Our university team plays autonomous soccer in the kid-size humanoid league. We need a new soccer-playing humanoid robot, with head, arms and legs but no hands.

1. Quantity: five robots a year.
2. Our motion software expects twenty driven axes: six in each leg, three in each arm, two in the neck.
3. Standing height at most 650 mm, to fit our cases. Mass at most 5 kg with battery.
4. Each sole covers at most 118 cm², by league rule.
5. It walks on indoor artificial turf, lifts a foot 50 mm, and stands on one leg for 1.5 s to kick.
6. It can aim its camera at a 140 mm ball lying at its toes, and 80° to either side.
7. It survives falling forward or backward from standing, and gets up unaided.
8. A handler can catch it with one hand. Allow for 3 g.
9. It carries our computer (104 x 101 x 23 mm, 12 V, 10 W, 370 g) and our USB webcam (94 x 24 x 22 mm).
10. It runs for 20 minutes on one of our packs: 11.1 V, 3 Ah, 105 x 34 x 30 mm, XT60 plug. Packs are charged outside the robot and must be protected from short circuit and deep discharge.
11. The walking controller needs the centre of pressure under each foot.
12. One switch cuts all drives while the computer stays on. Start and stop buttons are reached from behind the standing robot.
13. The pack is changed at the pitch side with one hand tool. Team colours are changed without tools.

We have a student workshop with machine tools, printers and an electronics bench. Local suppliers offer casting, moulding, sheet metal, welding, wood and textile work, machining, printing and circuit boards.

## Design

**What one leg has to hold**

I size the joints for a 4.7 kg robot, which weighs 46 N. The worst steady case is the kick, on one leg. The standing hip then carries about 3.6 kg: the upper body at 42.5 mm to the side and the free leg at 85 mm, together at about 55 mm. That is 3.6 x 9.81 x 0.055 = 1.9 N·m in hip roll, and I allow 2.2. With the knee bent 49° it stands 46 mm ahead of the line from hip to ankle. It carries 4.2 x 9.81 x 0.046 = 1.9 N·m, less if the weight moves forward. The foot's edges limit the ankle: 46 N x 74 mm = 3.4 N·m in pitch at the toe, and 46 N x 40 mm = 1.8 N·m in roll. Hip pitch needs about 1 N·m with a 2.6 kg upper body 40 mm ahead of the axis.

A bought smart servo with gearbox, encoder and driver in one case suits twenty axes and five robots. The MX-64 gives 6 N·m at stall and 63 rpm, but only about 1.2 N·m continuously. The MX-28 gives 2.5 N·m and 55 rpm. In the legs the small one would be near stall just standing on one foot. The large one in arms and neck would add 8 x 54 g = 0.43 kg and break the 5 kg limit. So I use twelve large and eight small.

The small ones have light work. A 0.25 kg arm held level needs about 0.25 x 9.81 x 0.13 = 0.32 N·m at either shoulder axis, and the elbow needs less. The 0.24 kg head needs about 0.15 N·m in tilt. Neck pan turns about the vertical and mainly overcomes friction and inertia.

**Crossing the axes at hip and ankle**

Roll and pitch servos could be stacked. Nose to nose with a 2 mm bracket, their axes lie 13 + 13 + 2 = 28 mm apart. Hip and ankle together then raise the body by 56 mm over the same feet. I put the roll servo behind the pitch servo instead, so that their axes cross. One block serves the hip and, turned over, the ankle. Its link is milled from 6061, with cheeks that fit the pitch servo with 0.05 mm of play a side. A folded fork takes the roll horn at the rear and a 685 bearing at the front.

Thigh and shank are 110 mm each. In a straight thigh the hip and knee servos point their tails at each other: 110 - 2 x 48.1 leaves 13.8 mm. Lifting a foot 50 mm from a straight leg shortens it from 220 to 170 mm and bends the knee 79°.

Hip yaw could hang on its servo's horn, but the shaft would then take the leg's weight and every side moment. I fit a crossed-roller ring, 30 x 41 x 5 mm, rated at 35 N·m static moment against the 6 N·m that hip roll can apply. The servo only turns the leg. A hub cupped over the horn centres the ring. The housing floats on its screws until then, and only then is it tightened.

**An open channel in the shank**

Thigh and shank are pairs of 5052 sheet sides joined by a brace. The knee servo is bolted between the thigh's sides and closes that channel, so I use 2 mm; its stress is still to be worked out. No servo closes the shank's channel, because both servos in it turn. An open sheet section resists twist with the cube of its thickness, so 3 mm gives (3/2)³ = 3.4 times the stiffness of 2 mm.

**Feet that weigh**

The foot is 140 x 80 mm, or 112 cm². With hips 85 mm apart, 5 mm remains between the feet. Four washer load cells lie between a foot plate and a sole plate, near the corners. Motor currents could give a rough pressure point, but gear friction would blur it. Standoffs through the cells take the shear. A rubber washer under each screw is squeezed from 1.8 to 1.5 mm, so the weight goes through the cell. A printed toe cap kicks the ball.

**Torso, pack and falls**

The pack weighs 230 g, so I want it low. Between the yaw servos there is 85 - 40.2 = 44.8 mm, and a printed tray 38.8 mm wide fits there. It opens to the rear behind a gate with two screws. Above it, two side frames are tied by pelvis, shelf, deck and back plate. The computer lies on the shelf and the power board hangs under it. The controller sits behind the back plate under a printed cover.

For forward falls, two hoops of 8 mm polyurethane rod stand about 20 mm clear of the chest cover at their front. A metal hoop could stay bent; this one springs back. I estimate 7.2 J in the fall and 1.0 to 1.7 J taken by each hoop before it lies on the cover. Turf, joints and cover take the rest.

A webbing handle spans the shoulders. At 3 g each end carries 4.7 x 9.81 x 3 / 2 = 69 N. On a bush neck 5 mm across and 2.6 mm long that is 5.3 MPa.

**Making five a year**

No mould or die would be used enough. Structural plates are laser-cut 5052, 1.5 to 3 mm thick and folded where needed, with clinch nuts where the sheet is too thin to tap. The arms' folded forks have 0.1 mm of play a side, and their screws draw them in. Covers, head, tray and toe caps are nylon powder prints. Hubs, pins and bushes are turned.

**Power and leads**

A 30 A fuse sits about 22 mm behind the battery socket, and that unfused piece of lead lies in a printed trough. The power board cuts out at 9.3 V. One rocker gates the servo supply; the computer has its own branch. Each leg has an 18 AWG trunk with four splices, so a small servo plug carries little more than its own servo's current. Arms and neck are daisy-chained. Leads cross the joints in loops, which clips hold in the legs.

**Order of building**

The tray goes under the pelvis. Each leg is built from the yaw servo down and screwed up to the pelvis. Side frames, shelf and deck follow, then wiring, back plate and covers. Each arm slides into the open slots of its shoulder fork, so it comes off again as a unit. Head and battery come last.

**Check against the brief**

- Quantity: met; no piece that we make needs an injection mould or a stamping die.
- Axes: met, 6 + 6 + 3 + 3 + 2 = 20.
- Height: met, 583 mm to the crown and about 595 mm over the camera lead's arch with the head bowed, of 650.
- Mass: not shown yet. The specification says 4.7 kg, which is my estimate, only 6% under the limit, and the missing guard and fuses add to it. All pieces must be summed before release, and the first robot must be weighed.
- Sole: met, 112 of 118 cm².
- Walking on turf: to be tested.
- Foot lift: met. From the bent stance the leg shortens from 200 to 150 mm and the knee bends to 94°, with hip and ankle bent too. The knee reaches 126° only in such a squat; with hip and ankle straight the roll servos meet at 87°, so software must stop it sooner.
- One leg for 1.5 s: torque is met, with 2.2 N·m in hip roll and at most 3.4 in the ankle, of the 6 x 9.3 / 12 = 4.65 N·m that remain at the cut-out voltage. Both exceed the continuous 1.2 N·m, so the controller allows 2 s and watches temperature. Heating on turf is to be tested.
- Camera: met. With 70° of tilt and a 13° lean the lens axis meets the turf about 75 mm ahead of the leading toe. Pan is ±90°.
- Falls and getting up: missed as long as the pack's leads have no guard behind them; the rest is to be tested. At full stretch an arm pushes only 2.5 / 0.258 = 9.7 N, so the robot must fold its arms under itself and use its legs. The torques of that motion have to be worked out. The pack's leads loop out about as far as the rear cover, so a backward fall can hit and short them, and the pack can burn. Before release, a guard below the rear cover must stand out past these leads and take the blow, yet leave the pack's way out free; its strength has to be worked out, and it adds to the 4.7 kg.
- Catching: strength open. The load is 69 N per end by calculation; webbing, screws and the stitching are to be tested with it.
- Computer, webcam and pack: met, all three fit. The computer's 104 mm lie between frames 126 mm apart, the pack's 34 x 30 in a tray of 35.6 x 34, the webcam's 24 x 22 in openings of 24.8 x 22.8. The regulator gives 24 W for the computer's 10.
- Run time: 20 minutes by calculation, 0.8 x 3 Ah / 7.2 A = 0.33 h, with 6 A assumed for walking. That leaves no margin, so it stays open. To be tested; if walking draws more, the gait must change.
- Pack protection: missed. The cut-out prevents deep discharge only if the pack is unplugged soon afterwards, because its alarm still draws a little. The power board must watch the cells through the balance lead in the alarm's place before any robot is handed over; how much it draws itself after the cut-out is still open. A short circuit is cut off only behind the fuse; the pack's own leads and the piece before the fuse rely on their insulation. No pack may be used until it has a 30 A fuse in its plus lead and a small one in each balance wire, right at the pouch; room for them behind the gate has to be found.
- Centre of pressure: met by four cells a foot; calibration is to be tested.
- Switch and buttons: met, on the deck's rear slope.
- Pack change: met, two screws and one hex key. Colour markers peel off by hand.

The model still lacks the guard below the rear cover, the power board's connection to the balance lead and the fuses at the pouch.

Two margins are thin. With hip yaw stalled against a planted foot I estimate 178 MPa in the shank, against a yield of 193. A full pack's 12.6 V makes it 187. That is too close for an estimate: before release the stress must be worked out in detail and hip yaw's torque limited to suit. The hanging arm's elbow passes the regulator on the left frame with 1.4 mm to spare. Sharply bent, its screw heads, 71.4 mm from the robot's middle, pass those of the chest cover's lower screws, at 70.65 mm, by only 0.75 mm. One degree of inward shoulder roll uses up either gap, so the arm's play is to be measured on the first robot, and the controller must keep the shoulder rolled outward by more than that.

design.py (build123d, millimetres) builds the pieces and their assembly, and ends with product, the parts list, where each made piece names the folder of its shop programs. Its other words: bodies: what moves as one, the first standing still; joins: how the copies of a body hold; joints: a tree, each at 0 in the pose drawn; cables: drawn only; order: each copy with the way it comes from, and how far; show: about six seconds of the product at work; yearly: how many are made in a year; spec: the ratings, loads, sizes and flows of such a product; drives: what moves each axis; tools: tool points with their payload; balances: it walks, flies, swims or balances. Part 1 of 4:

FILE: design.py
"""It faces -x; its left is -y."""
import functools
import math
from collections import defaultdict
from contextlib import contextmanager
from types import SimpleNamespace

from build123d import *


# ---- Servos. Own frame: output axis along z, horn on +z, tail along +x. Stall torque and speed hold at 12 V; the pack gives 12.6 V down to 9.3 V
MX64 = SimpleNamespace(
    name="Leg", width=40.2, nose=13, tail=48.1, depth=41, flange=17, face=24, boss=25, boss_end=41, horn=28, circle=22, m=2.5, pitch=0.45,
    side_y=17.3, side_x=(-4, 18, 40), end_x=45.3, end_y=11, plug_x=28, stall=6.0, rpm=63, bearing=(6, 10, 3))         # idler on an MR106ZZ
MX28 = SimpleNamespace(
    name="Arm", width=35.6, nose=11.3, tail=39.3, depth=35.5, flange=14.5, face=21.25, boss=22, boss_end=32, horn=22, circle=16, m=2, pitch=0.4,
    side_y=15, side_x=(8, 25), end_x=36.5, end_y=8.5, plug_x=22, stall=2.5, rpm=55, bearing=(5, 8, 2.5))                # idler on an MR85ZZ
HORN_T = 3.1
PILOT = (7.8, 1.5)                      # the horn's boss centres what is bolted to it
FLANGE_THREAD = 8                       # depth of the M2.5 nuts' threads behind each flange
EAR, TAIL_RECESS = 3.5, 4.5             # both flanges stand out past the case's ribbed tail
IDLER_LIP = 0.5
# Three-pin bus plug at 2.5 pitch. It lies on the servo's side and slides into its socket along the axis; the wires leave its back, toward the horn
PLUG = SimpleNamespace(wide=10, long=8, sunk=2, proud=3, nose=(8, 3, 3), grip=0.04, wires=1.4)
SOCKET = SimpleNamespace(wide=12, long=4, proud=2)
USB, USB_GRIP, USB_DEPTH = (12, 4.5), (16, 8, 28), 12        # USB A: shell, moulded grip, and how deep it goes in
JACK = SimpleNamespace(d=5.5, depth=9.5, grip=(10, 12), tail=(6, 12))       # 5.5 x 2.1 DC plug, angled

# ---- Stock and holes
T = 2                                   # sheet of thighs, feet, torso and forks; inside bend radius = thickness
THIN = 1.5                              # sheet of arms and neck
WALL = 2                                # printed covers
CARD = 0.5
BOARD_T, BOARD_R = 1.6, 2
CLEAR = {2: 2.2, 2.5: 2.7, 3: 3.2}
WIDE = {2.5: 3.1, 3: 3.6}               # screw holes that meet across bends, those in prints, and those of a piece that something else centres
CLINCH_HOLE, CLINCH_EDGE = 4.2, 5       # self-clinching nuts and standoffs, M2.5 and M3: hole, and its centre from an edge
CENTRE_HOLE = 8
PLAY = 0.1                              # on each side, between a folded fork and what slides into it; the screws draw its legs in
LEAD_IN = 0.3
BUS, TRUNK, SUPPLY = 2.5, 4, 3.5        # a servo's lead, a leg's sleeved supply, and the 12 AWG leads to the power board
SPLICE, HIP_SPLICE = 6, 8               # over their shrink sleeves; at the hip two trunks enter one end
CLIP = SimpleNamespace(wide=6, t=0.8, reach=4.5)        # nylon P-clips; reach: from the screw to the cable's near side
CLIP_BORES = {"Lead clip": BUS, "Cable clip": TRUNK, "Large clip": HIP_SPLICE}
WIDE_WASHER = (CLEAR[3], 12, 1)         # on cloth and soft plastic

# ---- Skeleton. Torso frame: origin midway between the hips
THIGH = SHANK = 110
HIP_Y = 42.5
SHOULDER_Z = 179
UPPER_ARM = 88
ELBOW_X = -sum(MX28.side_x) / 2
NECK_X = -5
TILT_Z = 227

# ---- Hip and ankle block. Origin where the two axes cross, the servos' tails along +z
ROLL_X = 50                             # middle of the roll servo
FORK_REAR = ROLL_X - MX64.face          # outer faces of the roll fork
FORK_FRONT = -35
FORK_H = 32
FORK_W, FORK_WAIST, FORK_FOOT = 28, 22, 34
LINK_BACK = ROLL_X - MX64.flange
LINK_WEB = 3
LINK_W, LINK_WINDOW = 41, 28.6
LINK_Z = (-7.5, 48.5)
LINK_WINDOW_TOP = 41.5
LINK_R = 3.5
CHEEK_T, CHEEK_X, CHEEK_Z = 2.5, 13.5, (13, 45)
CHEEK_LEAD_IN, CHEEK_PLAY = 0.6, 0.05
CHEEK_CABLE = (23, 29, 12)              # x, z and diameter of the lead's hole; a bus plug, 11.2 across its corners, passes it
CHEEK_CLIP = SimpleNamespace(at=(26.5, 17), slope=40)   # tapped M2.5 for the clip that anchors the trunk at the hip
CLIP_SPACER = (CLEAR[2.5], 6, LINK_W / 2 - MX64.flange - CHEEK_T)       # brings that clip level with the web's edge
LINK_HOLES = [(s * y, z) for s in (-1, 1) for y, z in ((MX64.end_y, MX64.end_x), (MX64.side_y, MX64.side_x[0]))]
CHEEK_HOLES = [(MX64.side_y, z) for z in MX64.side_x[1:]]
PIVOT_X = -26                           # outer face of the pivot bracket
PIVOT_HOLES = [(-MX64.side_y, z) for z in MX64.side_x[:2]]
PIVOT_BEARING = (5, 11, 5)              # 685
PIN_COLLAR = (9, 0.5)                   # stands on the bracket
PIN_SPIGOT, PIN_HOLE = (4.95, 1.5), 5   # centres the pin in the bracket's drilled hole
PIN_FLOAT = 0.5                         # the bearing may settle so far either way, as the fork was bent, before its retaining compound sets
PIN_LENGTH = PIN_COLLAR[1] + PIVOT_BEARING[2] + 2 * PIN_FLOAT
PRESS = 0.01                            # interference of the outer rings' seats
PIN_D = PIVOT_BEARING[0] - 0.03
HUB_BORE = PIVOT_BEARING[1] - PRESS
HUB_T, HUB_LIP, HUB_HOLE = 6.4, 1, 9

# ---- Hip yaw. A crossed-roller ring takes the leg's weight and tilting moment past the servo's shaft; z as in the torso
YAW_BEARING = (30, 41, 5)               # CRBT 305 A, static moment 35 N m
SLIP = 0.03                             # both its rings slip into place and are bonded with retaining compound
YAW_FLOAT = 0.5                         # over the outer ring, which settles where horn and hub put it before the compound sets
YAW_HUB = SimpleNamespace(floor=3, flange=(33.5, 1), cup=2.8, bore=MX64.horn + 0.05, recess=(9, PILOT[1] + 0.3))
YAW_Z = FORK_H + YAW_HUB.floor + MX64.face
YAW_PLATE_Z = YAW_Z - MX64.flange - T   # the plate's underside
YAW_BEARING_Z = FORK_H + YAW_HUB.flange[1]
HOUSING = SimpleNamespace(size=46, r=5, low=FORK_H + 0.5, shoulder=38, notch=MX64.boss + 1, sunk=(5.5, 3))
HOUSING_REAR, HOUSING_FRONT = [[(k * MX64.side_x[1], s * MX64.side_y) for s in (-1, 1)] for k in (1, -1)]

# ---- Thigh and shank. Origin on the upper axis
THIGH_SHEET = SimpleNamespace(t=T, r=T, screw_y=16.5, screw="Button screw M2.5x6")     # sides and brace: thickness, inside bend radius, the brace's screws
SHANK_SHEET = SimpleNamespace(t=3, r=4, screw_y=15, screw="Button screw M2.5x8")       # no servo closes the shank's channel against twist, so it is thicker
LEG_Y, SHANK_Y = MX64.face + THIGH_SHEET.t, MX64.face + SHANK_SHEET.t
THIGH_FRONT, THIGH_FLANGE = -26, (-97, -52)
SHANK_FRONT, SHANK_FLANGE = -20, (-58, -24)
FLANGE_Y = THIGH_SHEET.screw_y - CLINCH_EDGE            # inner edge of the thigh's flanges
BRACE_WINDOW = 33
THIGH_BRACE_Z, SHANK_BRACE_Z = [(low + CLINCH_EDGE, high - CLINCH_EDGE) for low, high in (THIGH_FLANGE, SHANK_FLANGE)]
KNEE_HOLES = [(-MX64.side_y, MX64.side_x[1] - THIGH), (-MX64.end_y, MX64.end_x - THIGH), (MX64.end_y, MX64.end_x - THIGH)]
SPACER = (CLEAR[2.5], CLINCH_HOLE + 0.04, LEG_Y - MX64.flange)      # self-clinching: bore, knurled outside, length
KNEE_WAY = (MX64.plug_x - THIGH, 9, 2)  # notch in the thigh's flange for the knee's front lead: z, width, depth
SHANK_MARKER = (22, 77)

# ---- Foot. Origin on the ankle axes
TOE, HEEL, FOOT_W = -74, 66, 80
CELL = (12, 2.5)                        # washer load cell
SLEEVE, SLEEVE_HOLE = 8, 4.4            # standoffs in the sole pass through cells and foot plate, take the shear and stop the screws
CUSHION = (7, 1.8)                      # rubber washer under each screw, squeezed to 1.5, so that the weight goes through the cell
PAD_T = 1.5
SOLE_Z = -FORK_H - T - CELL[1] - T
ANKLE_H = PAD_T - SOLE_Z
CELLS = [(x, s * 30) for x in (-62, 52) for s in (-1, 1)]
TOE_H, TOE_LENGTH, TOE_FLOOR = 12, 18, 2.5
TOE_SCREWS = [(CELLS[0][0], s * 14) for s in (-1, 1)]
FOOT_BOARD = SimpleNamespace(size=(30, 46), holes=[(0, -19), (0, 19)], hole=CLEAR[2.5], standoff=5, x=48, ports={"cells": (-11, 0), "bus": (11, 0)})
FOOT_FUSE = SimpleNamespace(size=(8, 10, 3), x=38.5)     # in the foot board's lead, on the roll servo's inner side
FOOT_SLOT_X = 30                        # the cells' leads come up here, between fork and board

# ---- Torso
FRAME_Y = 63                            # inner faces of the side frames
FRAME_FRONT, FRAME_REAR = -28, 84
PELVIS_Z = YAW_Z + MX64.flange          # undersides of the level plates
SHELF_Z = 121
DECK_Z = 197
YAW_HOLES = [(x, s * MX64.side_y) for x in MX64.side_x[1:] for s in (-1, 1)]
YAW_FLANGE_Z, PELVIS_FLANGE_Z = YAW_PLATE_Z + 14, PELVIS_Z + 15
YAW_PLATE_SCREWS = [(x, YAW_PLATE_Z + 9.5) for x in (-18, 51)]
YAW_WAY = (22, 37)                      # the yaw servo's lead leaves through this gap in the plate's flange
PELVIS_SCREWS = [(x, PELVIS_FLANGE_Z - CLINCH_EDGE) for x in (-21, 5)]
SHELF_SCREWS = [(-18, 113), (40, 113)]
DECK_SCREWS = [(-21, 188), (50, 188)]
COVER_SCREWS = [(-35, 93), (56, 153)]
LEAD_CLIPS = [(48, 165), (66, 166)]     # clinch nuts on the frames' outsides
BACK_SCREWS = [(54, 106), (54, 150)]    # y, z
SHOULDER_HOLES = [(MX28.side_x[0], MX28.side_y), (MX28.side_x[1], -MX28.side_y), (MX28.end_x, -MX28.end_y), (MX28.end_x, MX28.end_y)]
NECK_HOLES = [(x, s * MX28.side_y) for x in MX28.side_x for s in (-1, 1)]
PORT_WINDOW = (45, 134.5, 38, 16)       # x, z, long, high
TONGUE = SimpleNamespace(x=40, slope=30, length=59, width=72)
SWITCHES = [(26, -27), (26, 27)]        # on the deck's tongue: main power and servo stop
ROCKER = SimpleNamespace(body=(13.4, 8.6, 11.5), bezel=(15, 10.5, 1.5), play=0.2, barb=0.6)                             # KCD11
NECK_WAY = (25, 27, 18)                 # x, y and diameter of the deck's two grommet holes
BUTTON_BOARD = SimpleNamespace(size=(34, 44), holes=[(-2, -17), (-2, 17)], hole=CLEAR[2.5], standoff=5, x=53, ports={"panel": (-13, 0)})
BUTTONS = [(-3, -7), (-3, 7)]
COMPUTER = SimpleNamespace(size=(101, 104, 23), at=(12.5, -8), holes=[(x, y) for x in (-30, 30) for y in (-30, 30)])
COMPUTER_REAR = COMPUTER.at[0] + COMPUTER.size[0] / 2
REAR_USB, REAR_JACK = [(s * 40, 131.5) for s in (-1, 1)], (-14, 138)        # y, z of its rear sockets: camera, controller and 12 V
USB_WINDOW = (35.5, 47, 122, 151)       # in the back plate; it passes a USB plug and the loop of its lead
POWER_BOARD = SimpleNamespace(
    size=(72, 96), holes=[(x, y) for x in (-31, 31) for y in (-43, 43)], hole=CLEAR[3], standoff=8, x=20,
    ports={"battery": (-36, 28), "left leg": (28, 30), "right leg": (28, -30), "left arm": (30, 16), "right arm": (30, -16), "neck": (30, 4.8),
           "controller": (30, -5.6), "regulator": (19, 42), "switches": (20, -5.6)})     # the battery's plug is reached from the front, the others from the rear
CONTROLLER = SimpleNamespace(size=(70, 50), holes=[(x, y) for x in (-30, 30) for y in (-20, 20)], hole=CLEAR[3], standoff=8, z=127,
                             ports={"bus": (0, -11), "usb": (-13, 11), "panel": (12, 11)})
BACK_W, BACK_Z = 122, (90, 164)
PACK = SimpleNamespace(width=120, depth=28, screws=[(y, z) for y in (-44, 44) for z in (98, 156)])
BATTERY = SimpleNamespace(size=(105, 34, 30), rear=63, z=40.5)
TRAY_WALL, TRAY_R = 1.6, 2              # battery tray and its gate
TRAY_PLAY, TRAY_HEADROOM = 0.8, 4       # on each side of the pack, and over it: pouches differ by 1 and swell by 1.5
TRAY_CEILING = BATTERY.z + BATTERY.size[2] + TRAY_HEADROOM
STRIP = SimpleNamespace(size=(80, 8, 6), ramp=(15, 1.5), x=-30, y=10)       # two soft foam strips under the ceiling hold the pack down
TRAY_FLARE, TRAY_NOTCH = (1.6, 4), (15, 16)     # its mouth widens by so much over so long; finger notches, deep and high
FOAM_T, FOAM_FITTED = 3, 2              # a pad presses the pack against the gate
TRAY_FRONT = BATTERY.rear - BATTERY.size[0] - FOAM_FITTED
TRAY_SCREWS = [(x, s * 24) for x in (-31, 56) for s in (-1, 1)]
GATE = SimpleNamespace(size=(58, 18), t=6, z=64.5)      # 16 MPa when a backward fall stops the pack at 100 g
INSERT = (4, 4)                         # M3 heat-set insert: outside, long
XT60 = SimpleNamespace(size=(16, 8, 16), x=58, y=-59, z=81.5, pins=7.2, plug=12, depth=7.5)
BOARD_SOCKET = SimpleNamespace(long=18, pins=16.35, hole=2.7)       # an XT60PW lies on the power board, its mouth at the front edge and its pins so far behind
TROUGH = SimpleNamespace(x=13, y=(0.3 - FRAME_Y, -46), z=(81, 91), ramp=(44.5, 7), wall=1.6)      # the battery's leads cross the pelvis in it
FUSE_HOLDER = SimpleNamespace(size=(22, 9, 11), x=27, wires=4)       # in the plus lead, straight after the socket
BLADE_FUSE = SimpleNamespace(body=(10.9, 3.8, 8.8), blades=(10.9, 0.8, 7.5))       # mini blade, ISO 8820-3 type F
SUPPLY_CLIP = (-22, -HIP_Y)             # on the pelvis, for both leads behind the fuse
HOLDER_SCREWS = [(52, 101), (71, 101)]
REGULATOR = SimpleNamespace(size=(14, 38, 5), at=(72, 132), holes=[(0, -15.5), (0, 15.5)])      # the elbow of the hanging arm swings past it
COVER_Y = 69
COVER_ROWS = [(38, -50, -40), (70, -57, -45), (105, -55, -43), (165, -47, -37), (186, -40, -34), (196, -33, -31)]   # z, x of the front, x of the corner
COVER_FRONT_Y = 46
NUMBER = SimpleNamespace(size=60, z=138, x=-57, lean=5)
GUARD = SimpleNamespace(d=8, x=-10, flat=13, hole=7, bore=5.1, path=[(23, 0), (25, 42), (83, 48), (20, 0), (70, 50), (28, 0)])    # (straight, 0) or (radius, angle)
GUARD_FLAT = 0.4 * GUARD.d
GUARD_SLEEVE = (CLEAR[3], 5, 3)         # in each flat: the screw is tight on it, and squeezes the rod by 0.2 only
GUARD_CLAMP = SimpleNamespace(x=(-22, 14), wide=14, screws=(GUARD.x - GUARD.hole, 8))      # bright strip on each shoulder, over the guard's upper flat
HANDLE_BUSH = SimpleNamespace(flange=(WIDE_WASHER[1], 2), neck=(5, 2.6))       # the washer is tight on its neck, and squeezes both layers of webbing by 0.4
HANDLE = SimpleNamespace(at=(54, 178), lean=32, rise=84, radius=48, root=30, grip=14, t=1.5, end=11, lap=45)
HANDLE_Y = FRAME_Y + T + HANDLE_BUSH.flange[1] + HANDLE.t       # the strap's inner face

# ---- Arms. Offset fork: axis along y, base at -z
FORK_REACH, FORK_OFFSET, FORK_BASE = 27, 14, 24
FORK_SCREWS = [(FORK_OFFSET + x, y) for x, y in ((-6.5, -11), (6.5, -11), (-6.5, 11), (6.5, 11))]
FORK_HORN_SCREWS = 5                    # the arms cover half of the horn
SADDLE_Z, SADDLE_W = 44, 25             # outer face of the shoulder saddle, from the roll axis
SADDLE_SIDE = MX28.flange + PLAY + THIN  # outer faces of the channels that grip a servo
SADDLE_SCREWS = [(-7, -7), (7, 7)]
FOREARM = SimpleNamespace(length=129, width=32, y=25, flange=9, gusset=27, screws=[(x, z) for x in (-7.5, 7.5) for z in (-12.5, -22)])
FOREARM_BRACKET_T = 2.5                 # takes a side push of 20 N at the tip
FOREARM_MARKER = (24, 70)

# ---- Head. Origin on the tilt axis, face toward -x
PAN_FACE = DECK_Z - MX28.flange + MX28.face
TILT_HOLES = [(x, TILT_Z - PAN_FACE - MX28.side_y) for x in MX28.side_x]
CAP_Y = 23
CROWN = [(-14, 85), (0, 91), (16, 95.5), (33, 95), (49, 87), (63, 73)]
NAPE = [(66, 60), (65, 48), (55, 31)]
JAW = [(46, 28), (34, 17), (17, 17), (2, 25)]
CHIN = [(-9, 23), (-14, 31)]
HEAD_MIDDLE = (24, 55)
CHEEK_ROWS = [(CAP_Y, 1), (33, 0.82), (37, 0.5)]        # y, and the outline's scale there
FACE_X, SEAM_X = -7, 29
CAP_SCREWS = {"front": [(16, 86), (-2, 35)], "back": [(45, 81), (57, 47)]}
ROSETTE, ROSETTE_R = (37, 59), 10
CAMERA = SimpleNamespace(size=(22, 94, 24), at=(8, 57), lens=16, screws=(-10, 10))     # webcam without its clip
USB_WAY = (USB_GRIP[0] + 1, USB_GRIP[1] + 1.5, 2)      # windows that pass its moulded plug: long, wide, corner radius

# ---- Pose
HIP_H, LEAN = 239, 13
STANCE = {-1: (13, -56), 1: (-20, 56)}                  # where each ankle stands
ARM_POSE = {-1: (-8, 17, 50), 1: (3, 17, 46)}           # shoulder pitch, shoulder roll, elbow
HEAD_POSE = (0, 62)                                     # pan, tilt
SIDES = {-1: "left", 1: "right"}
X, Y, Z = Vector(1, 0, 0), Vector(0, 1, 0), Vector(0, 0, 1)
FLOOR = (Align.CENTER, Align.CENTER, Align.MIN)


# ================================================================ Sketch helpers
def outline(*corners):
    """A closed outline; a corner's third number is its radius."""
    points, marks, edges = [Vector(*c[:2]) for c in corners], [], []
    for k, (corner, p) in enumerate(zip(corners, points)):
        a, b = (points[k - 1] - p).normalized(), (points[(k + 1) % len(points)] - p).normalized()
        r, half = corner[2] if len(corner) > 2 else 0, math.radians(a.get_angle(b)) / 2
        marks.append([p + a * (r / math.tan(half)), p + (a + b).normalized() * (r / math.sin(half) - r), p + b * (r / math.tan(half))] if r else [p])
    for mark, after in zip(marks, marks[1:] + marks[:1]):
        if len(mark) == 3:
            edges.append(Edge.make_three_point_arc(*mark))
        if (after[0] - mark[-1]).length > 1e-6:
            edges.append(Edge.make_line(mark[-1], after[0]))
    return Face(Wire(edges))


def panel(x0, x1, y0, y1, r=0):
    return outline((x0, y0, r), (x1, y0, r), (x1, y1, r), (x0, y1, r))


def folded(line, t, r=None):
    """The section of a folded sheet: line is its face on the right hand, r the inside radius of its bends."""
    r, points = r or t, [Vector(*p) for p in line]
    ways = [(b - a).normalized() for a, b in zip(points, points[1:])]
    right, left = [], []
    for p, a, b in zip(points, ways[:1] + ways, ways + ways[-1:]):
        q, turn = p + Z.cross(a + b) * (t / (1 + a.dot(b))), a.cross(b).Z
        radii = (0, 0) if abs(turn) < 1e-6 else (r + t, r) if turn > 0 else (r, r + t)
        right.append((p.X, p.Y, radii[0]))
        left.append((q.X, q.Y, radii[1]))
    return outline(*right, *left[::-1])


def beside(y):
    """The plane at y with x and z as its axes; an extrusion runs toward -y."""
    return Plane.XZ.offset(-y)


def ring(diameter, count, start=0, centre=(0, 0)):
    angles = [math.radians(start + 360 * k / count) for k in range(count)]
    return [(centre[0] + diameter / 2 * math.cos(a), centre[1] + diameter / 2 * math.sin(a)) for a in angles]


def holes(points, diameter, mode=Mode.SUBTRACT):
    with Locations(*points):
        Circle(diameter / 2, mode=mode)


def horn_holes(servo, centre=(0, 0), mode=Mode.SUBTRACT):
    """The Dynamixel horn's pattern: eight screws and the pilot."""
    holes(ring(servo.circle, 8, centre=centre), CLEAR[servo.m], mode)
    holes([centre], CENTRE_HOLE, mode)


def servo_window(servo, centre, mode=Mode.SUBTRACT):
    """Lets a servo's horn and boss through a plate that lies on its flange."""
    holes([centre], servo.horn + 0.8, mode)
    with Locations(centre):
        add(panel(0, servo.boss_end + 0.5, -servo.boss / 2 - 0.5, servo.boss / 2 + 0.5, 2), mode=mode)


def shifted(points, dx, dy):
    return [(x + dx, y + dy) for x, y in points]


def mirrored(corners, sx, sy):
    """The other half of a symmetric outline."""
    return [(sx * c[0], sy * c[1], *c[2:]) for c in corners[::-1]]


def flank(servo, side):
    """A servo's side at its bus socket: z outward, y toward the horn."""
    return Plane((servo.plug_x, side * servo.width / 2, 0), x_dir=X * -side, z_dir=Y * side)


def idler_seat(servo):
    """From a servo's middle to the shoulder under its idler's inner ring."""
    return servo.face - IDLER_LIP - servo.bearing[2]


def guard_stations():
    """Place and heading at each change of the guard's curve, in the torso's x and z."""
    p, heading = Vector(GUARD.x, DECK_Z + T + GUARD.d / 2), Vector(-1, 0)
    stations = [(p, heading)]
    for size, angle in GUARD.path:
        centre = p + Z.cross(heading) * size
        p = centre + (p - centre).rotate(Axis.Z, angle) if angle else p + heading * size
        heading = heading.rotate(Axis.Z, angle)
        stations.append((p, heading))
    return stations


def upright(v):
    return Vector(v.X, 0, v.Y)


GUARD_END, GUARD_WAY = guard_stations()[-1]
GUARD_SEAT = GUARD_END - GUARD_WAY * GUARD.hole + Z.cross(GUARD_WAY) * (GUARD.d / 2)
GUARD_TAB = Plane(upright(GUARD_SEAT), x_dir=upright(GUARD_WAY), z_dir=upright(Z.cross(GUARD_WAY)))     # underside of the tab, at its screw
TONGUE_TOP = Plane(Pos(TONGUE.x, 0, DECK_Z + T) * Rot(0, TONGUE.slope, 0))
NUMBER_FACE = Plane(Pos(NUMBER.x, 0, NUMBER.z) * Rot(0, NUMBER.lean - 90, 0))
ROSETTE_HOLES = ring(2 * ROSETTE_R, 8, 30, ROSETTE)
BRACKET_SCREWS, CHEEK_SCREWS = ROSETTE_HOLES[0:3:2], ROSETTE_HOLES[4:7:2]
FORK_HORN_HOLES = ring(MX28.circle, 8, -135)[:FORK_HORN_SCREWS]
HIP_RUN = X.rotate(Axis.Y, CHEEK_CLIP.slope)        # along the hip's splice, back and down toward the roll servo's plug
CAMERA_BACK = CAMERA.at[0] + CAMERA.size[0] / 2


# ================================================================ Legs
def make_roll_fork():
    """Takes the roll horn and the pivot hub; its base sits on the foot or on the yaw hub."""
    top = FORK_W / 2
    with BuildPart() as fork:
        with BuildSketch(Plane.XZ):
            add(folded([(FORK_FRONT, top + 1), (FORK_FRONT, -FORK_H), (FORK_REAR, -FORK_H), (FORK_REAR, top + 1)], T))
        extrude(amount=FORK_W, both=True)
        with BuildSketch(Plane.YZ):
            half = [(FORK_FOOT / 2, -FORK_H - 1), (FORK_FOOT / 2, -26.5, 2), (FORK_WAIST / 2, -21, 5), (FORK_WAIST / 2, -13, 8), (top, -5, 10), (top, top, top)]
            add(outline(*half, *mirrored(half, -1, 1)))
            horn_holes(MX64)
        extrude(amount=50, both=True, mode=Mode.INTERSECT)
        with BuildSketch(Plane.XY.offset(-FORK_H)):
            horn_holes(MX64, mode=Mode.ADD)
        extrude(amount=T, mode=Mode.SUBTRACT)
    return fork.part


def make_block_link():
    """Holds the roll servo square behind the pitch servo."""
    half, window = LINK_W / 2, LINK_WINDOW / 2
    inner, outer, (low, high) = MX64.flange + CHEEK_PLAY, MX64.flange + CHEEK_T, CHEEK_Z
    with BuildPart() as link:
        with BuildSketch(Plane.YZ.offset(LINK_BACK - LINK_WEB)):
            add(outline((-half, LINK_Z[0]), (-window, LINK_Z[0]), (-window, LINK_WINDOW_TOP, LINK_R), (window, LINK_WINDOW_TOP, LINK_R),
                        (window, LINK_Z[0]), (half, LINK_Z[0]), (half, LINK_Z[1]), (-half, LINK_Z[1])))
            holes(LINK_HOLES, CLEAR[2.5])
        extrude(amount=LINK_WEB)
        with BuildSketch(Plane.YZ.offset(CHEEK_X)):                                 # cheeks, milled in one with the web
            add(outline((inner, low), (outer, low), (outer, high), (inner + CHEEK_LEAD_IN, high), (inner, high - CHEEK_LEAD_IN)))
            mirror(about=Plane.YZ)
        extrude(amount=LINK_BACK - LINK_WEB - CHEEK_X)
        with BuildSketch(Plane.XZ):
            holes(CHEEK_HOLES, CLEAR[2.5], Mode.ADD)
            holes([CHEEK_CABLE[:2]], CHEEK_CABLE[2], Mode.ADD)
            holes([CHEEK_CLIP.at], MX64.m, Mode.ADD)
        extrude(amount=outer, both=True, mode=Mode.SUBTRACT)
        x, z, d = CHEEK_CABLE
        with Locations(*[Plane((x, s * outer, z), z_dir=Y * s) for s in SIDES]):
            CounterSinkHole(d / 2, d / 2 + CHEEK_LEAD_IN, CHEEK_T, 90)
    return link.part


def make_pivot_bracket():
    """Straddles the front of the pitch servo and carries the pivot pin."""
    y, tip = MX64.flange + PLAY + T, -MX64.boss / 2 - 0.7
    low, high = MX64.side_x[0] - 5, MX64.side_x[1] + 4
    with BuildPart() as bracket:
        with BuildSketch(Plane.XY.offset(low)):
            add(folded([(tip, y), (PIVOT_X, y), (PIVOT_X, -y), (tip, -y)], T))
        extrude(amount=high - low)
        with BuildSketch(Plane.XZ):
            holes(PIVOT_HOLES, CLEAR[2.5], Mode.ADD)
        extrude(amount=y, both=True, mode=Mode.SUBTRACT)
        with BuildSketch(Plane.YZ.offset(PIVOT_X)):
            Circle(PIN_HOLE / 2)
            add(panel(-9, 9, 8, 17, 2))
        extrude(amount=T, mode=Mode.SUBTRACT)
    return bracket.part


def make_pivot_pin():
    """Carries the inner ring of a 685 bearing; tapped M3."""
    with BuildPart() as pin:
        Cylinder(PIN_COLLAR[0] / 2, PIN_COLLAR[1], align=FLOOR)
        Cylinder(PIN_D / 2, PIN_LENGTH, align=FLOOR)
        with Locations((0, 0, -PIN_SPIGOT[1])):
            Cylinder(PIN_SPIGOT[0] / 2, PIN_SPIGOT[1], align=FLOOR)
        ends = pin.edges().filter_by(GeomType.CIRCLE).sort_by(Axis.Z)
        chamfer([ends[0], ends[-1]], LEAD_IN)
        Hole(3 / 2)
    return pin.part


def make_pivot_hub():
    """Seats a 685 bearing against a lip; four M2.5 on the horn's circle."""
    bore, rim = HUB_BORE / 2, MX64.horn / 2
    with BuildPart() as hub:
        with BuildSketch(Plane.XZ):
            add(outline((HUB_HOLE / 2, 0), (rim, 0), (rim, HUB_T - LEAD_IN), (rim - LEAD_IN, HUB_T), (bore + LEAD_IN, HUB_T),
                        (bore, HUB_T - LEAD_IN), (bore, HUB_LIP), (HUB_HOLE / 2, HUB_LIP)))
        revolve(axis=Axis.Z)
        with Locations(*ring(MX64.circle, 4, 45)):
            Hole(MX64.m / 2)
    return hub.part


def make_yaw_hub():
    """A cup over the yaw horn: it carries the bearing's inner ring, and its spigot centres the fork. z = 0 on the fork."""
    hub, c = YAW_HUB, LEAD_IN
    seat, bore, rim, spigot, top = (YAW_BEARING[0] - SLIP) / 2, hub.bore / 2, hub.flange[0] / 2, PILOT[0] / 2, hub.floor + hub.cup
    with BuildPart() as cup:
        with BuildSketch(Plane.XZ):
            add(outline((0, -PILOT[1]), (spigot - c, -PILOT[1]), (spigot, c - PILOT[1]), (spigot, 0), (rim, 0), (rim, hub.flange[1]), (seat, hub.flange[1]),
                        (seat, top - c), (seat - c, top), (bore + c, top), (bore, top - c), (bore, hub.floor), (hub.recess[0] / 2, hub.floor),
                        (hub.recess[0] / 2, hub.floor - hub.recess[1]), (0, hub.floor - hub.recess[1])))
        revolve(axis=Axis.Z)
        with Locations(*ring(MX64.circle, 4, 45)):
            Hole(CLEAR[2.5] / 2)
    return cup.part


def make_yaw_housing():
    """Hangs under the yaw plate and seats the bearing's outer ring, clear of its shoulder. It floats 0.3 on its screws until the hub has centred it. z as in the torso."""
    seat, ring_top, low = (YAW_BEARING[1] + SLIP) / 2, YAW_BEARING_Z + YAW_BEARING[2], HOUSING.low
    shoulder = ring_top + YAW_FLOAT
    with BuildPart() as housing:
        with BuildSketch(Plane.XY.offset(low)):
            RectangleRounded(HOUSING.size, HOUSING.size, HOUSING.r)
            Circle(HOUSING.shoulder / 2, mode=Mode.SUBTRACT)
            holes(HOUSING_FRONT, MX64.m)
        extrude(amount=YAW_PLATE_Z - low)
        with BuildSketch(Plane.XZ):
            add(outline((0, low), (seat + LEAD_IN, low), (seat, low + LEAD_IN), (seat, shoulder), (0, shoulder)))
        revolve(axis=Axis.Z, mode=Mode.SUBTRACT)
        with BuildSketch(Plane.XY.offset(ring_top)):                                # clears the servo's boss
            add(panel(0, HOUSING.size, -HOUSING.notch / 2, HOUSING.notch / 2))
        extrude(amount=YAW_PLATE_Z - ring_top, mode=Mode.SUBTRACT)
        with Locations(*[Plane((x, y, low), z_dir=-Z) for x, y in HOUSING_REAR]):
            CounterBoreHole(WIDE[2.5] / 2, HOUSING.sunk[0] / 2, HOUSING.sunk[1])
    return housing.part


def brace_flange(sheet, front, span, levels):
    """The flange of a thigh or shank side, with the holes of its clinch nuts."""
    t, y = sheet.t, MX64.face + sheet.t
    with BuildPart() as flange:
        with BuildSketch(Plane.XY.offset(span[0])):
            add(folded([(front + sheet.r + 2 * t, y), (front, y), (front, sheet.screw_y - CLINCH_EDGE)], t, sheet.r))
        extrude(amount=span[1] - span[0])
        with BuildSketch(Plane.YZ.offset(front)):
            holes([(sheet.screw_y, z) for z in levels], CLINCH_HOLE, Mode.ADD)
        extrude(amount=t, mode=Mode.SUBTRACT)
    return flange.part


@functools.cache
def make_thigh_side_right():
    r, edge = MX64.horn / 2, THIGH_FRONT + 2 * T
    step_x, step_z, (way_z, way_wide, way_deep) = KNEE_HOLES[0][0] + CLINCH_EDGE, KNEE_HOLES[1][1] - CLINCH_EDGE, KNEE_WAY
    with BuildPart() as side:
        with BuildSketch(beside(LEG_Y)):
            add(outline((-r, r, r), (-r, -14, 30), (edge, THIGH_FLANGE[1] + 2), (edge, THIGH_FLANGE[0]), (step_x, THIGH_FLANGE[0], 3), (step_x, step_z, 2),
                        (16.5, step_z, 3), (13, -34, 60), (r, 0), (r, r, r)))
            add(outline((-8, -18, 4), (6, -18, 4), (5, -34, 5), (-11, -34, 5)), mode=Mode.SUBTRACT)
            add(outline((-13, -42, 4), (6.5, -42, 4), (8.5, -58, 3), (-15.5, -58, 3)), mode=Mode.SUBTRACT)
            horn_holes(MX64)
            holes(KNEE_HOLES, CLINCH_HOLE)
        extrude(amount=T)
        add(brace_flange(THIGH_SHEET, THIGH_FRONT, THIGH_FLANGE, THIGH_BRACE_Z))
        with BuildSketch(Plane.YZ.offset(THIGH_FRONT)):
            add(panel(0, FLANGE_Y + way_deep, way_z - way_wide / 2, way_z + way_wide / 2, 1.5))
        extrude(amount=T, mode=Mode.SUBTRACT)
    return side.part


def make_thigh_side_left():
    with BuildPart() as side:
        add(make_thigh_side_right())
        mirror(about=Plane.XZ, mode=Mode.REPLACE)
    return side.part


@functools.cache
def make_shank_side_right():
    r, edge = MX64.horn / 2, SHANK_FRONT + SHANK_SHEET.r + SHANK_SHEET.t
    with BuildPart() as side:
        with BuildSketch(beside(SHANK_Y)):
            add(outline((-r, r, r), (-r, 0), (edge, SHANK_FLANGE[1] + 2), (edge, -SHANK + 14), (-r, -SHANK), (-r, -SHANK - r, r), (r, -SHANK - r, r),
                        (r, -SHANK + 16, 25), (11, -SHANK + 34, 25), (11, -45, 80), (r, 0), (r, r, r)))
            add(outline((-5.5, -18, 4), (7, -18, 4), (6, -50, 3), (-6.5, -50, 3)), mode=Mode.SUBTRACT)
            add(outline((-7, -56, 2), (6.5, -56, 2), (6.5, -84, 2), (-7, -92, 2)), mode=Mode.SUBTRACT)
            horn_holes(MX64)
            horn_holes(MX64, (0, -SHANK))
        extrude(amount=SHANK_SHEET.t)
        add(brace_flange(SHANK_SHEET, SHANK_FRONT, SHANK_FLANGE, SHANK_BRACE_Z))
    return side.part


def make_shank_side_left():
    with BuildPart() as side:
        add(make_shank_side_right())
        mirror(about=Plane.XZ, mode=Mode.REPLACE)
    return side.part


def brace(sheet, span, levels, windows):
    """A ladder plate across the two sides; x runs across the leg, y along it from its lower edge."""
    with BuildPart() as ladder:
        with BuildSketch():
            add(panel(-LEG_Y + 1, LEG_Y - 1, 0, span[1] - span[0], 2))
            for low, high in windows:
                add(panel(-BRACE_WINDOW / 2, BRACE_WINDOW / 2, low, high, 1.5), mode=Mode.SUBTRACT)
            holes([(s * sheet.screw_y, z - span[0]) for s in SIDES for z in levels], WIDE[2.5])
        extrude(amount=sheet.t)
    return ladder.part


def make_thigh_brace():
    return brace(THIGH_SHEET, THIGH_FLANGE, THIGH_BRACE_Z, [(9.5, 21), (27, 35.5)])


def make_shank_brace():
    return brace(SHANK_SHEET, SHANK_FLANGE, SHANK_BRACE_Z, [(9, 15), (19, 25)])


def marker(width, length):
    with BuildPart() as card:
        with BuildSketch():
            RectangleRounded(width, length, 0.5)
        extrude(amount=CARD)
    return card.part


def make_shank_marker():
    return marker(*SHANK_MARKER)


def foot_outline(toe):
    y = FOOT_W / 2
    return outline((toe, -y, 1), (HEEL - 4, -y, 3), (HEEL, -y + 6, 3), (HEEL, y - 6, 3), (HEEL - 4, y, 3), (toe, y, 1))


def make_foot_plate():
    with BuildPart() as plate:
        with BuildSketch():
            add(foot_outline(TOE + WALL + 0.2))
            holes(CELLS, SLEEVE_HOLE)
            holes(ring(MX64.circle, 4, 45) + TOE_SCREWS + shifted(FOOT_BOARD.holes, FOOT_BOARD.x, 0), CLINCH_HOLE)
            with Locations((-20, 0)), GridLocations(32, 58, 2, 2):
                RectangleRounded(26, 11, 3, mode=Mode.SUBTRACT)
            add(panel(FOOT_SLOT_X - 4, FOOT_SLOT_X + 3, -8, 8, 2), mode=Mode.SUBTRACT)
        extrude(amount=T)
    return plate.part


def make_sole_plate():
    with BuildPart() as plate:
        with BuildSketch():
            add(foot_outline(TOE))
            holes(CELLS, CLINCH_HOLE)
            RectangleRounded(MX64.horn, MX64.horn, 4, mode=Mode.SUBTRACT)           # the fork's nuts can't touch the sole
            with Locations(((TOE + HEEL) / 2, 0)), GridLocations(84, 26, 2, 2):      # lightening windows
                RectangleRounded(36, 20, 4, mode=Mode.SUBTRACT)
        extrude(amount=T)
    return plate.part


def make_sole_pad():
    with BuildPart() as pad:
        with BuildSketch():
            add(foot_outline(TOE))
        extrude(amount=PAD_T)
    return pad.part


def make_toe_cap():
    """The kicking face, with a gusset at each end; z = 0 on the foot plate."""
    y = FOOT_W / 2
    with BuildPart() as cap:
        with BuildSketch(Plane.XZ):
            add(outline((TOE, -T - 1.5), (TOE + WALL, -T - 1.5), (TOE + WALL, 0), (TOE + TOE_LENGTH, 0), (TOE + TOE_LENGTH, TOE_FLOOR + 0.5),
                        (TOE + 5, TOE_H), (TOE + 2, TOE_H, 0.8), (TOE, 0)))
        extrude(amount=y, both=True)
        with BuildSketch(Plane.XZ):
            add(outline((TOE + 2.6, TOE_FLOOR), (TOE + 30, TOE_FLOOR), (TOE + 30, TOE_H + 1), (TOE + 4.5, TOE_H + 1)))
        extrude(amount=y - WALL, both=True, mode=Mode.SUBTRACT)
        with Locations(*TOE_SCREWS):
            Hole(WIDE[3] / 2)
        with Locations(*CELLS[:2]):                                                 # the cells' screws pass clear of the nylon
            Hole(CUSHION[0] / 2 + 0.6)
    return cap.part


# ================================================================ Torso
@functools.cache
def make_yaw_plate_right():
    """Lies between the yaw servo and its bearing's housing; origin on the yaw axis, z as in the torso."""
    outer, inner = FRAME_Y + 2 * T - HIP_Y, -21
    tip = GUARD_SEAT - GUARD_WAY * 6
    knee = GUARD_SEAT + GUARD_WAY * ((YAW_PLATE_Z - GUARD_SEAT.Y) / GUARD_WAY.Y)
    with BuildPart() as plate:
        with BuildSketch(Plane.XY.offset(YAW_PLATE_Z)):
            add(outline((-23, inner, 3), (51, inner, 4), (51, 8, 3), (56, 14, 3), (56, outer - 2 * T), (-23, outer - 2 * T), (-23, 11), (-18, 11, 0.9),
                        (-18, 9, 0.9), (-19, 9), (-19, -9), (-18, -9, 0.9), (-18, -11, 0.9), (-23, -11)))
        extrude(amount=T)
        with BuildSketch(Plane.YZ.offset(-23)):
            add(folded([(outer - 3 * T, YAW_PLATE_Z), (outer, YAW_PLATE_Z), (outer, YAW_FLANGE_Z)], T))
        extrude(amount=79)
        with BuildSketch(Plane.XZ):                                                 # tab for the chest guard
            add(folded([(tip.X, tip.Y), (knee.X, knee.Y), (-18, YAW_PLATE_Z)], T))
        extrude(amount=9, both=True)
        with BuildSketch(Plane.XY.offset(YAW_PLATE_Z)):
            servo_window(MX64, (0, 0), Mode.ADD)
            holes(YAW_HOLES, CLEAR[2.5], Mode.ADD)
            holes(HOUSING_FRONT, WIDE[2.5], Mode.ADD)
        extrude(amount=T, mode=Mode.SUBTRACT)
        with BuildSketch(Plane.XY.offset(YAW_PLATE_Z)):
            add(panel(*YAW_WAY, outer - 2.5 * T, outer + T, 0.9))
        extrude(amount=YAW_FLANGE_Z - YAW_PLATE_Z, mode=Mode.SUBTRACT)
        with BuildSketch(beside(outer)):
            holes(YAW_PLATE_SCREWS, WIDE[2.5], Mode.ADD)
        extrude(amount=T, mode=Mode.SUBTRACT)
        with BuildSketch(GUARD_TAB):
            Circle(CLINCH_HOLE / 2)
        extrude(amount=T, mode=Mode.SUBTRACT)
    return plate.part


def make_yaw_plate_left():
    with BuildPart() as plate:
        add(make_yaw_plate_right())
        mirror(about=Plane.XZ, mode=Mode.REPLACE)
    return plate.part


def make_pelvis():
    """Ties the tops of the yaw servos together and carries the battery tray."""
    bend = FRAME_Y - 2 * T
    half = [(-39, 30, 4), (FRAME_FRONT, 36, 3), (FRAME_FRONT, bend), (11, bend), (11, bend - 2, 0.9), (13, bend - 2, 0.9), (13, FRAME_Y - 0.3, 1),
            (46, FRAME_Y - 0.3, 3), (46, 34, 2), (62, 29, 3)]
    with BuildPart() as pelvis:
        with BuildSketch(Plane.XY.offset(PELVIS_Z)):
            add(outline(*half, *mirrored(half, 1, -1)))
        extrude(amount=T)
        with BuildSketch(Plane.YZ.offset(FRAME_FRONT)):
            add(folded([(-FRAME_Y, PELVIS_FLANGE_Z), (-FRAME_Y, PELVIS_Z), (FRAME_Y, PELVIS_Z), (FRAME_Y, PELVIS_FLANGE_Z)], T))
        extrude(amount=11 - FRAME_FRONT)
        with BuildSketch(Plane.XY.offset(PELVIS_Z)):
            for s in SIDES:
                add(panel(-MX64.boss / 2 - 0.5, MX64.boss_end + 0.5, s * HIP_Y - MX64.boss / 2 - 0.5, s * HIP_Y + MX64.boss / 2 + 0.5, 2))
                holes(shifted(YAW_HOLES, 0, s * HIP_Y), CLEAR[2.5], Mode.ADD)
            add(panel(-24, 10, -15, 15, 4))                                         # lightening windows
            add(panel(18, 50, -15, 15, 4))
            holes(TRAY_SCREWS, WIDE[3], Mode.ADD)
            holes([SUPPLY_CLIP], CLINCH_HOLE, Mode.ADD)
        extrude(amount=T, mode=Mode.SUBTRACT)
        with BuildSketch(Plane.XZ):
            holes(PELVIS_SCREWS, CLINCH_HOLE, Mode.ADD)
        extrude(amount=FRAME_Y, both=True, mode=Mode.SUBTRACT)
    return pelvis.part


def side_frame(left):
    """Carries the shoulder servo and ties yaw plate, pelvis, shelf, deck and back plate together; drawn for the right side."""
    outer, bend, low = FRAME_Y + T, FRAME_REAR - 2 * T, YAW_PLATE_Z + 2 * T + 0.5
    x, z, long, high = PORT_WINDOW
    (ear_x, ear_z), ear = COVER_SCREWS[0], CLINCH_EDGE + 0.5
    with BuildPart() as frame:
        with BuildSketch(beside(outer)):
            add(outline((FRAME_FRONT, low, 3), (-12, low, 1), (-12, 79, 3), (-4, 79, 3), (-4, 57, 1), (21, 57, 1), (21, 79, 3), (45, 79, 3), (45, low, 1),
                        (56, low, 2), (56, 62, 4), (52, 69, 4), (52, 95, 1), (bend, 95), (bend, BACK_Z[1]), (76, 177, 4),
                        (58, DECK_Z + 1, 4), (FRAME_FRONT, DECK_Z + 1, 3),
                        (FRAME_FRONT, ear_z + ear, 3), (ear_x - ear, ear_z + ear, 4), (ear_x - ear, ear_z - ear, 4), (FRAME_FRONT, ear_z - ear, 3)))
            servo_window(MX28, (0, SHOULDER_Z))
            add(panel(-10, 33, 92, 116, 4), mode=Mode.SUBTRACT)
            add(panel(-20, 19, 124, 156, 4), mode=Mode.SUBTRACT)
            add(panel(x - long / 2, x + long / 2, z - high / 2, z + high / 2, 2), mode=Mode.SUBTRACT)
            holes(shifted(SHOULDER_HOLES, 0, SHOULDER_Z), CLEAR[2.5])
            holes(PELVIS_SCREWS + SHELF_SCREWS + DECK_SCREWS, WIDE[3])
            holes(YAW_PLATE_SCREWS + COVER_SCREWS + LEAD_CLIPS + [HANDLE.at], CLINCH_HOLE)
            holes([(2, 62), (15, 62)], CLEAR[3])                                    # for cable ties
            if left:
                holes(HOLDER_SCREWS + shifted(REGULATOR.holes, *REGULATOR.at), CLINCH_HOLE)
                add(panel(REGULATOR.at[0] - 3.5, REGULATOR.at[0] + 3.5, REGULATOR.at[1] - 8, REGULATOR.at[1] + 8, 3), mode=Mode.SUBTRACT)
        extrude(amount=T)
        with BuildSketch(Plane.XY.offset(95)):
            add(folded([(FRAME_REAR, 49), (FRAME_REAR, outer), (bend - T, outer)], T))
        extrude(amount=BACK_Z[1] - 95)
        with BuildSketch(Plane.YZ.offset(FRAME_REAR - T)):
            holes(BACK_SCREWS, CLINCH_HOLE, Mode.ADD)
        extrude(amount=T, mode=Mode.SUBTRACT)
        if left:
            mirror(about=Plane.XZ, mode=Mode.REPLACE)
    return frame.part


def make_side_frame_right():
    return side_frame(False)


def make_side_frame_left():
    return side_frame(True)


def make_shelf():
    """The computer lies on it and the power board hangs under it."""
    y = FRAME_Y - PLAY
    with BuildPart() as shelf:
        with BuildSketch(Plane.YZ.offset(FRAME_FRONT)):
            add(folded([(y, 108), (y, SHELF_Z + T), (-y, SHELF_Z + T), (-y, 108)], T))
        extrude(amount=58 - FRAME_FRONT)
        with BuildSketch(Plane.XY.offset(SHELF_Z)):
            holes(shifted(COMPUTER.holes, *COMPUTER.at), CLEAR[3], Mode.ADD)
            holes(shifted(POWER_BOARD.holes, POWER_BOARD.x, 0), CLINCH_HOLE, Mode.ADD)
            with Locations((15, 0)), GridLocations(0, 36, 1, 3):                    # air reaches the computer's underside
                RectangleRounded(40, 28, 4)
        extrude(amount=T, mode=Mode.SUBTRACT)
        with BuildSketch(Plane.XZ):
            holes(SHELF_SCREWS, CLINCH_HOLE, Mode.ADD)
        extrude(amount=FRAME_Y, both=True, mode=Mode.SUBTRACT)
    return shelf.part


def make_shoulder_deck():
    """Carries the neck servo; its tongue slopes down to the rear with the switches and buttons."""
    side = FRAME_Y - PLAY
    bend, top, y = side - 2 * T, DECK_Z + T, TONGUE.width / 2
    tip = TONGUE_TOP.from_local_coords((TONGUE.length, 0, 0))
    half = [(FRAME_FRONT, bend), (57, bend), (57, y + 2, 2), (TONGUE.x - 4, y + 2, 0.9), (TONGUE.x - 4, y, 0.9), (TONGUE.x - 2, y)]
    with BuildPart() as deck:
        with BuildSketch(Plane.XY.offset(DECK_Z)):
            add(outline(*half, *mirrored(half, 1, -1)))
        extrude(amount=T)
        with BuildSketch(Plane.XZ):
            add(folded([(tip.X, tip.Z), (TONGUE.x, top), (TONGUE.x - 4, top)], T))
        extrude(amount=y, both=True)
        with BuildSketch(*[Plane.YZ.offset(x - 7) for x, _ in DECK_SCREWS]):
            add(folded([(side, 183), (side, top), (bend - T, top)], T))
            mirror(about=Plane.YZ)
        extrude(amount=14)
        with BuildSketch(Plane.XY.offset(DECK_Z)):
            servo_window(MX28, (NECK_X, 0), Mode.ADD)
            holes(shifted(NECK_HOLES, NECK_X, 0), CLEAR[2.5], Mode.ADD)
            holes([(x, s * HIP_Y) for x in GUARD_CLAMP.screws for s in SIDES], CLINCH_HOLE, Mode.ADD)
            with Locations(*[(MX28.plug_x, s * FRAME_Y) for s in SIDES]):           # the shoulder servos' sockets and plugs
                RectangleRounded(SOCKET.wide + 2, 2 * (MX28.flange + PLUG.long / 2 + SOCKET.long + 1), 1)
            holes([(NECK_WAY[0], s * NECK_WAY[1]) for s in SIDES], NECK_WAY[2], Mode.ADD)
        extrude(amount=T, mode=Mode.SUBTRACT)
        with BuildSketch(TONGUE_TOP):
            with Locations(*SWITCHES):
                Rectangle(ROCKER.body[0] + ROCKER.play, ROCKER.body[1] + ROCKER.play)
            holes(shifted(BUTTON_BOARD.holes, BUTTON_BOARD.x, 0), CLINCH_HOLE, Mode.ADD)
            add(panel(9, 30, -12, 12, 4))                                           # way for the buttons' lead
        extrude(amount=-T, mode=Mode.SUBTRACT)
        with BuildSketch(beside(side), beside(T - side)):
            holes(DECK_SCREWS, CLINCH_HOLE, Mode.ADD)
        extrude(amount=T, mode=Mode.SUBTRACT)
    return deck.part


def make_back_plate():
    """x runs across the torso and y up it, from the controller's middle."""
    z = CONTROLLER.z
    with BuildPart() as plate:
        with BuildSketch():
            add(panel(-BACK_W / 2, BACK_W / 2, BACK_Z[0] - z, BACK_Z[1] - z, 4))
            holes([(s * y, h - z) for y, h in BACK_SCREWS for s in SIDES], WIDE[3])
            holes(shifted(PACK.screws, 0, -z) + CONTROLLER.holes, CLINCH_HOLE)
            with GridLocations(0, 58, 1, 2):                                        # ways for the controller's leads
                RectangleRounded(46, 9, 4, mode=Mode.SUBTRACT)
            RectangleRounded(46, 32, 4, mode=Mode.SUBTRACT)
            inner, outer, low, high = USB_WINDOW
            with Locations(*[(s * (inner + outer) / 2, (low + high) / 2 - z) for s in SIDES]):
                RectangleRounded(outer - inner, high - low, 2, mode=Mode.SUBTRACT)
        extrude(amount=T)
    return plate.part


def make_rear_pack():
    """Covers the controller; same axes as the back plate, z = 0 on it."""
    width, height = PACK.width, BACK_Z[1] - BACK_Z[0]
    posts = shifted(PACK.screws, 0, -CONTROLLER.z)
    with BuildPart() as pack:
        for wall, mode in ((0, Mode.ADD), (WALL, Mode.SUBTRACT)):
            for z, inset, r in ((-wall, 0, 4), (PACK.depth - 5 - wall / 2, 0, 4), (PACK.depth - wall, 4, 5)):
                with BuildSketch(Plane.XY.offset(z)):
                    RectangleRounded(width - 2 * (wall + inset) + wall * bool(inset), height - 2 * (wall + inset) + wall * bool(inset), r - wall)
            loft(ruled=True, mode=mode)
        with BuildSketch():
            holes(posts, 10, Mode.ADD)
        extrude(amount=PACK.depth - 1)
        with Locations(*[(x, y, PACK.depth) for x, y in posts]):
            CounterBoreHole(WIDE[3] / 2, 6.6 / 2, PACK.depth - 3)
        with BuildSketch(Plane.XY.offset(PACK.depth)):                              # vents
            with GridLocations(7, 0, 8, 1):
                SlotOverall(34, 3.5, rotation=90)
        extrude(amount=-WALL, mode=Mode.SUBTRACT)
    return pack.part

def chest(wall):
    """The chest's faceted body, or the room in it."""
    rows = [(z + (k == len(COVER_ROWS) - 1) * wall / 4 - (k == 0) * wall / 4, front + wall, corner + wall / 2) for k, (z, front, corner) in enumerate(COVER_ROWS)]
    y, flat, rear = COVER_Y - wall, COVER_FRONT_Y - wall / 4, FRAME_REAR + wall
    with BuildPart() as body:
        for z, front, corner in rows:
            with BuildSketch(Plane.XY.offset(z)):
                add(outline((rear, -y), (rear, y), (corner, y, 6 - wall), (front, flat, 25 - wall), (front, -flat, 25 - wall), (corner, -y, 6 - wall)))
        loft(ruled=True)
    return body.part


def make_chest_cover():
    x, z, long, high = PORT_WINDOW
    with BuildPart() as cover:
        add(chest(0))
        with BuildSketch(NUMBER_FACE):                                              # pad for the number plate
            RectangleRounded(NUMBER.size - 6, NUMBER.size - 6, 3)
        extrude(amount=-9)
        add(chest(WALL), mode=Mode.SUBTRACT)
        with BuildSketch(NUMBER_FACE.offset(-WALL)):
            RectangleRounded(NUMBER.size - 6 - 2 * WALL, NUMBER.size - 6 - 2 * WALL, 1)
        extrude(amount=-9, mode=Mode.SUBTRACT)
        with BuildSketch(Plane.XZ):
            add(outline((-70, 30), (-46.5, 30), (-46.5, 66), (44, 66, 6), (44, 110, 2), (64.5, 110, 2), (64.5, 160, 3),
                        (-14, 160, 4), (-14, 200), (-70, 200)))
            add(panel(x - long / 2, x + long / 2 - 3, z - high / 2, z + high / 2, 2), mode=Mode.SUBTRACT)
        extrude(amount=COVER_Y + 1, both=True, mode=Mode.INTERSECT)
        with BuildSketch(Plane.YZ.offset(-70)):                                     # the apron narrows between the guards
            add(outline((20, 42), (37, 73, 4), (COVER_Y + 1, 84), (COVER_Y + 1, 29), (-COVER_Y - 1, 29), (-COVER_Y - 1, 84), (-37, 73, 4), (-20, 42)))
        extrude(amount=30, mode=Mode.SUBTRACT)
        with BuildSketch(beside(COVER_Y - 1), beside(-FRAME_Y - T)):
            holes(COVER_SCREWS, 9, Mode.ADD)
        extrude(amount=COVER_Y - 1 - FRAME_Y - T)
        with BuildSketch(Plane.XZ):
            holes(COVER_SCREWS, WIDE[3], Mode.ADD)
        extrude(amount=COVER_Y + 1, both=True, mode=Mode.SUBTRACT)
    return cover.part


def make_number_plate():
    return marker(NUMBER.size, NUMBER.size)


def make_chest_guard():
    """A hoop of polyurethane rod, 64 Shore D, formed hot, with both ends pressed flat. In a forward fall it gives 16 to 19 mm at under 200 N, lies on the chest, and springs back."""
    stations = [(upright(p), upright(way)) for p, way in guard_stations()]
    blend = GUARD.flat + 1.2 * GUARD.d
    ends = [Plane(p, x_dir=way.cross(Y) * -1, z_dir=way * s) for (p, way), s in ((stations[0], 1), (stations[-1], -1))]
    with BuildPart() as guard:
        with BuildLine():
            for k, ((a, way), (b, _), (_, angle)) in enumerate(zip(stations, stations[1:], GUARD.path)):
                if angle:
                    TangentArc(a, b, tangent=way)
                else:
                    Line(a + way * blend * (k == 0), b - way * blend * (k == len(GUARD.path) - 1))
        with BuildSketch(ends[0].offset(blend)):
            Circle(GUARD.d / 2)
        sweep()
        for end in ends:
            with BuildSketch(end):
                with Locations(((GUARD_FLAT - GUARD.d) / 2, 0)):
                    SlotOverall(1.96 * GUARD.d, GUARD_FLAT, rotation=90)
            extrude(amount=GUARD.flat)
            with BuildSketch(end.offset(GUARD.flat)):
                with Locations(((GUARD_FLAT - GUARD.d) / 2, 0)):
                    SlotOverall(1.96 * GUARD.d, GUARD_FLAT, rotation=90)
            with BuildSketch(end.offset(blend)):
                SlotOverall(GUARD.d + 0.02, GUARD.d, rotation=90)
            loft()
            with Locations(Plane(end.from_local_coords((0, 0, GUARD.hole)), z_dir=end.x_dir)):
                Cylinder(GUARD.bore / 2, 2 * GUARD.d, mode=Mode.SUBTRACT)
    return guard.part


def make_guard_clamp():
    """Lies on the guard's sleeve and on a standoff of the same height; x as in the torso."""
    with BuildPart() as clamp:
        with BuildSketch():
            add(panel(*GUARD_CLAMP.x, -GUARD_CLAMP.wide / 2, GUARD_CLAMP.wide / 2, 2))
            holes([(x, 0) for x in GUARD_CLAMP.screws], CLEAR[3])
        extrude(amount=T)
    return clamp.part


def handle_outline():
    """The strap seen from the side, with its hole at the origin; its rear corner is cut level."""
    root, grip, end, top = HANDLE.root / 2, HANDLE.grip / 2, -HANDLE.end, HANDLE.rise + 1
    half, cut = [(root, 26), (grip, 58), (grip, top)], 12
    foot = [(-root, end, 10), (root - cut, end, 10), (root, end + cut * math.tan(math.radians(HANDLE.lean)), 5)]
    return outline(*foot, *half, *mirrored(half, -1, 1)) - Face(Wire.make_circle(HANDLE_BUSH.neck[0] / 2))


def make_handle():
    """An arch of polyester webbing, wide at its roots and narrow at the grip, its edges sealed by the cut; origin between its two screws."""
    y, low = HANDLE_Y + HANDLE.t, -HANDLE.end - 1
    with BuildPart() as handle:
        with BuildSketch(Plane.YZ):
            add(folded([(y, low), (y, HANDLE.rise), (-y, HANDLE.rise), (-y, low)], HANDLE.t, HANDLE.radius))
        extrude(amount=HANDLE.root, both=True)
        with BuildSketch(Plane.XZ):
            add(handle_outline())
        extrude(amount=y + 1, both=True, mode=Mode.INTERSECT)
    return handle.part


def make_handle_patch():
    """Doubles each end of the strap on its inside, sewn on with a box stitch round the hole"""
    with BuildPart() as patch:
        with BuildSketch():
            add(handle_outline())
            add(panel(-HANDLE.root, HANDLE.root, HANDLE.lap - HANDLE.end, 2 * HANDLE.rise), mode=Mode.SUBTRACT)
        extrude(amount=HANDLE.t)
    return patch.part


def make_handle_bush():
    """Its flange backs the webbing, and its smooth neck keeps it off the thread; z = 0 on the side frame."""
    (rim, thick), (neck, long) = HANDLE_BUSH.flange, HANDLE_BUSH.neck
    with BuildPart() as bush:
        Cylinder(rim / 2, thick, align=FLOOR)
        Cylinder(neck / 2, thick + long, align=FLOOR)
        chamfer([bush.faces().filter_by(Plane.XY).sort_by(Axis.Z)[k].outer_wire().edge() for k in (1, 2)], LEAD_IN)
        Hole(CLEAR[3] / 2)
    return bush.part
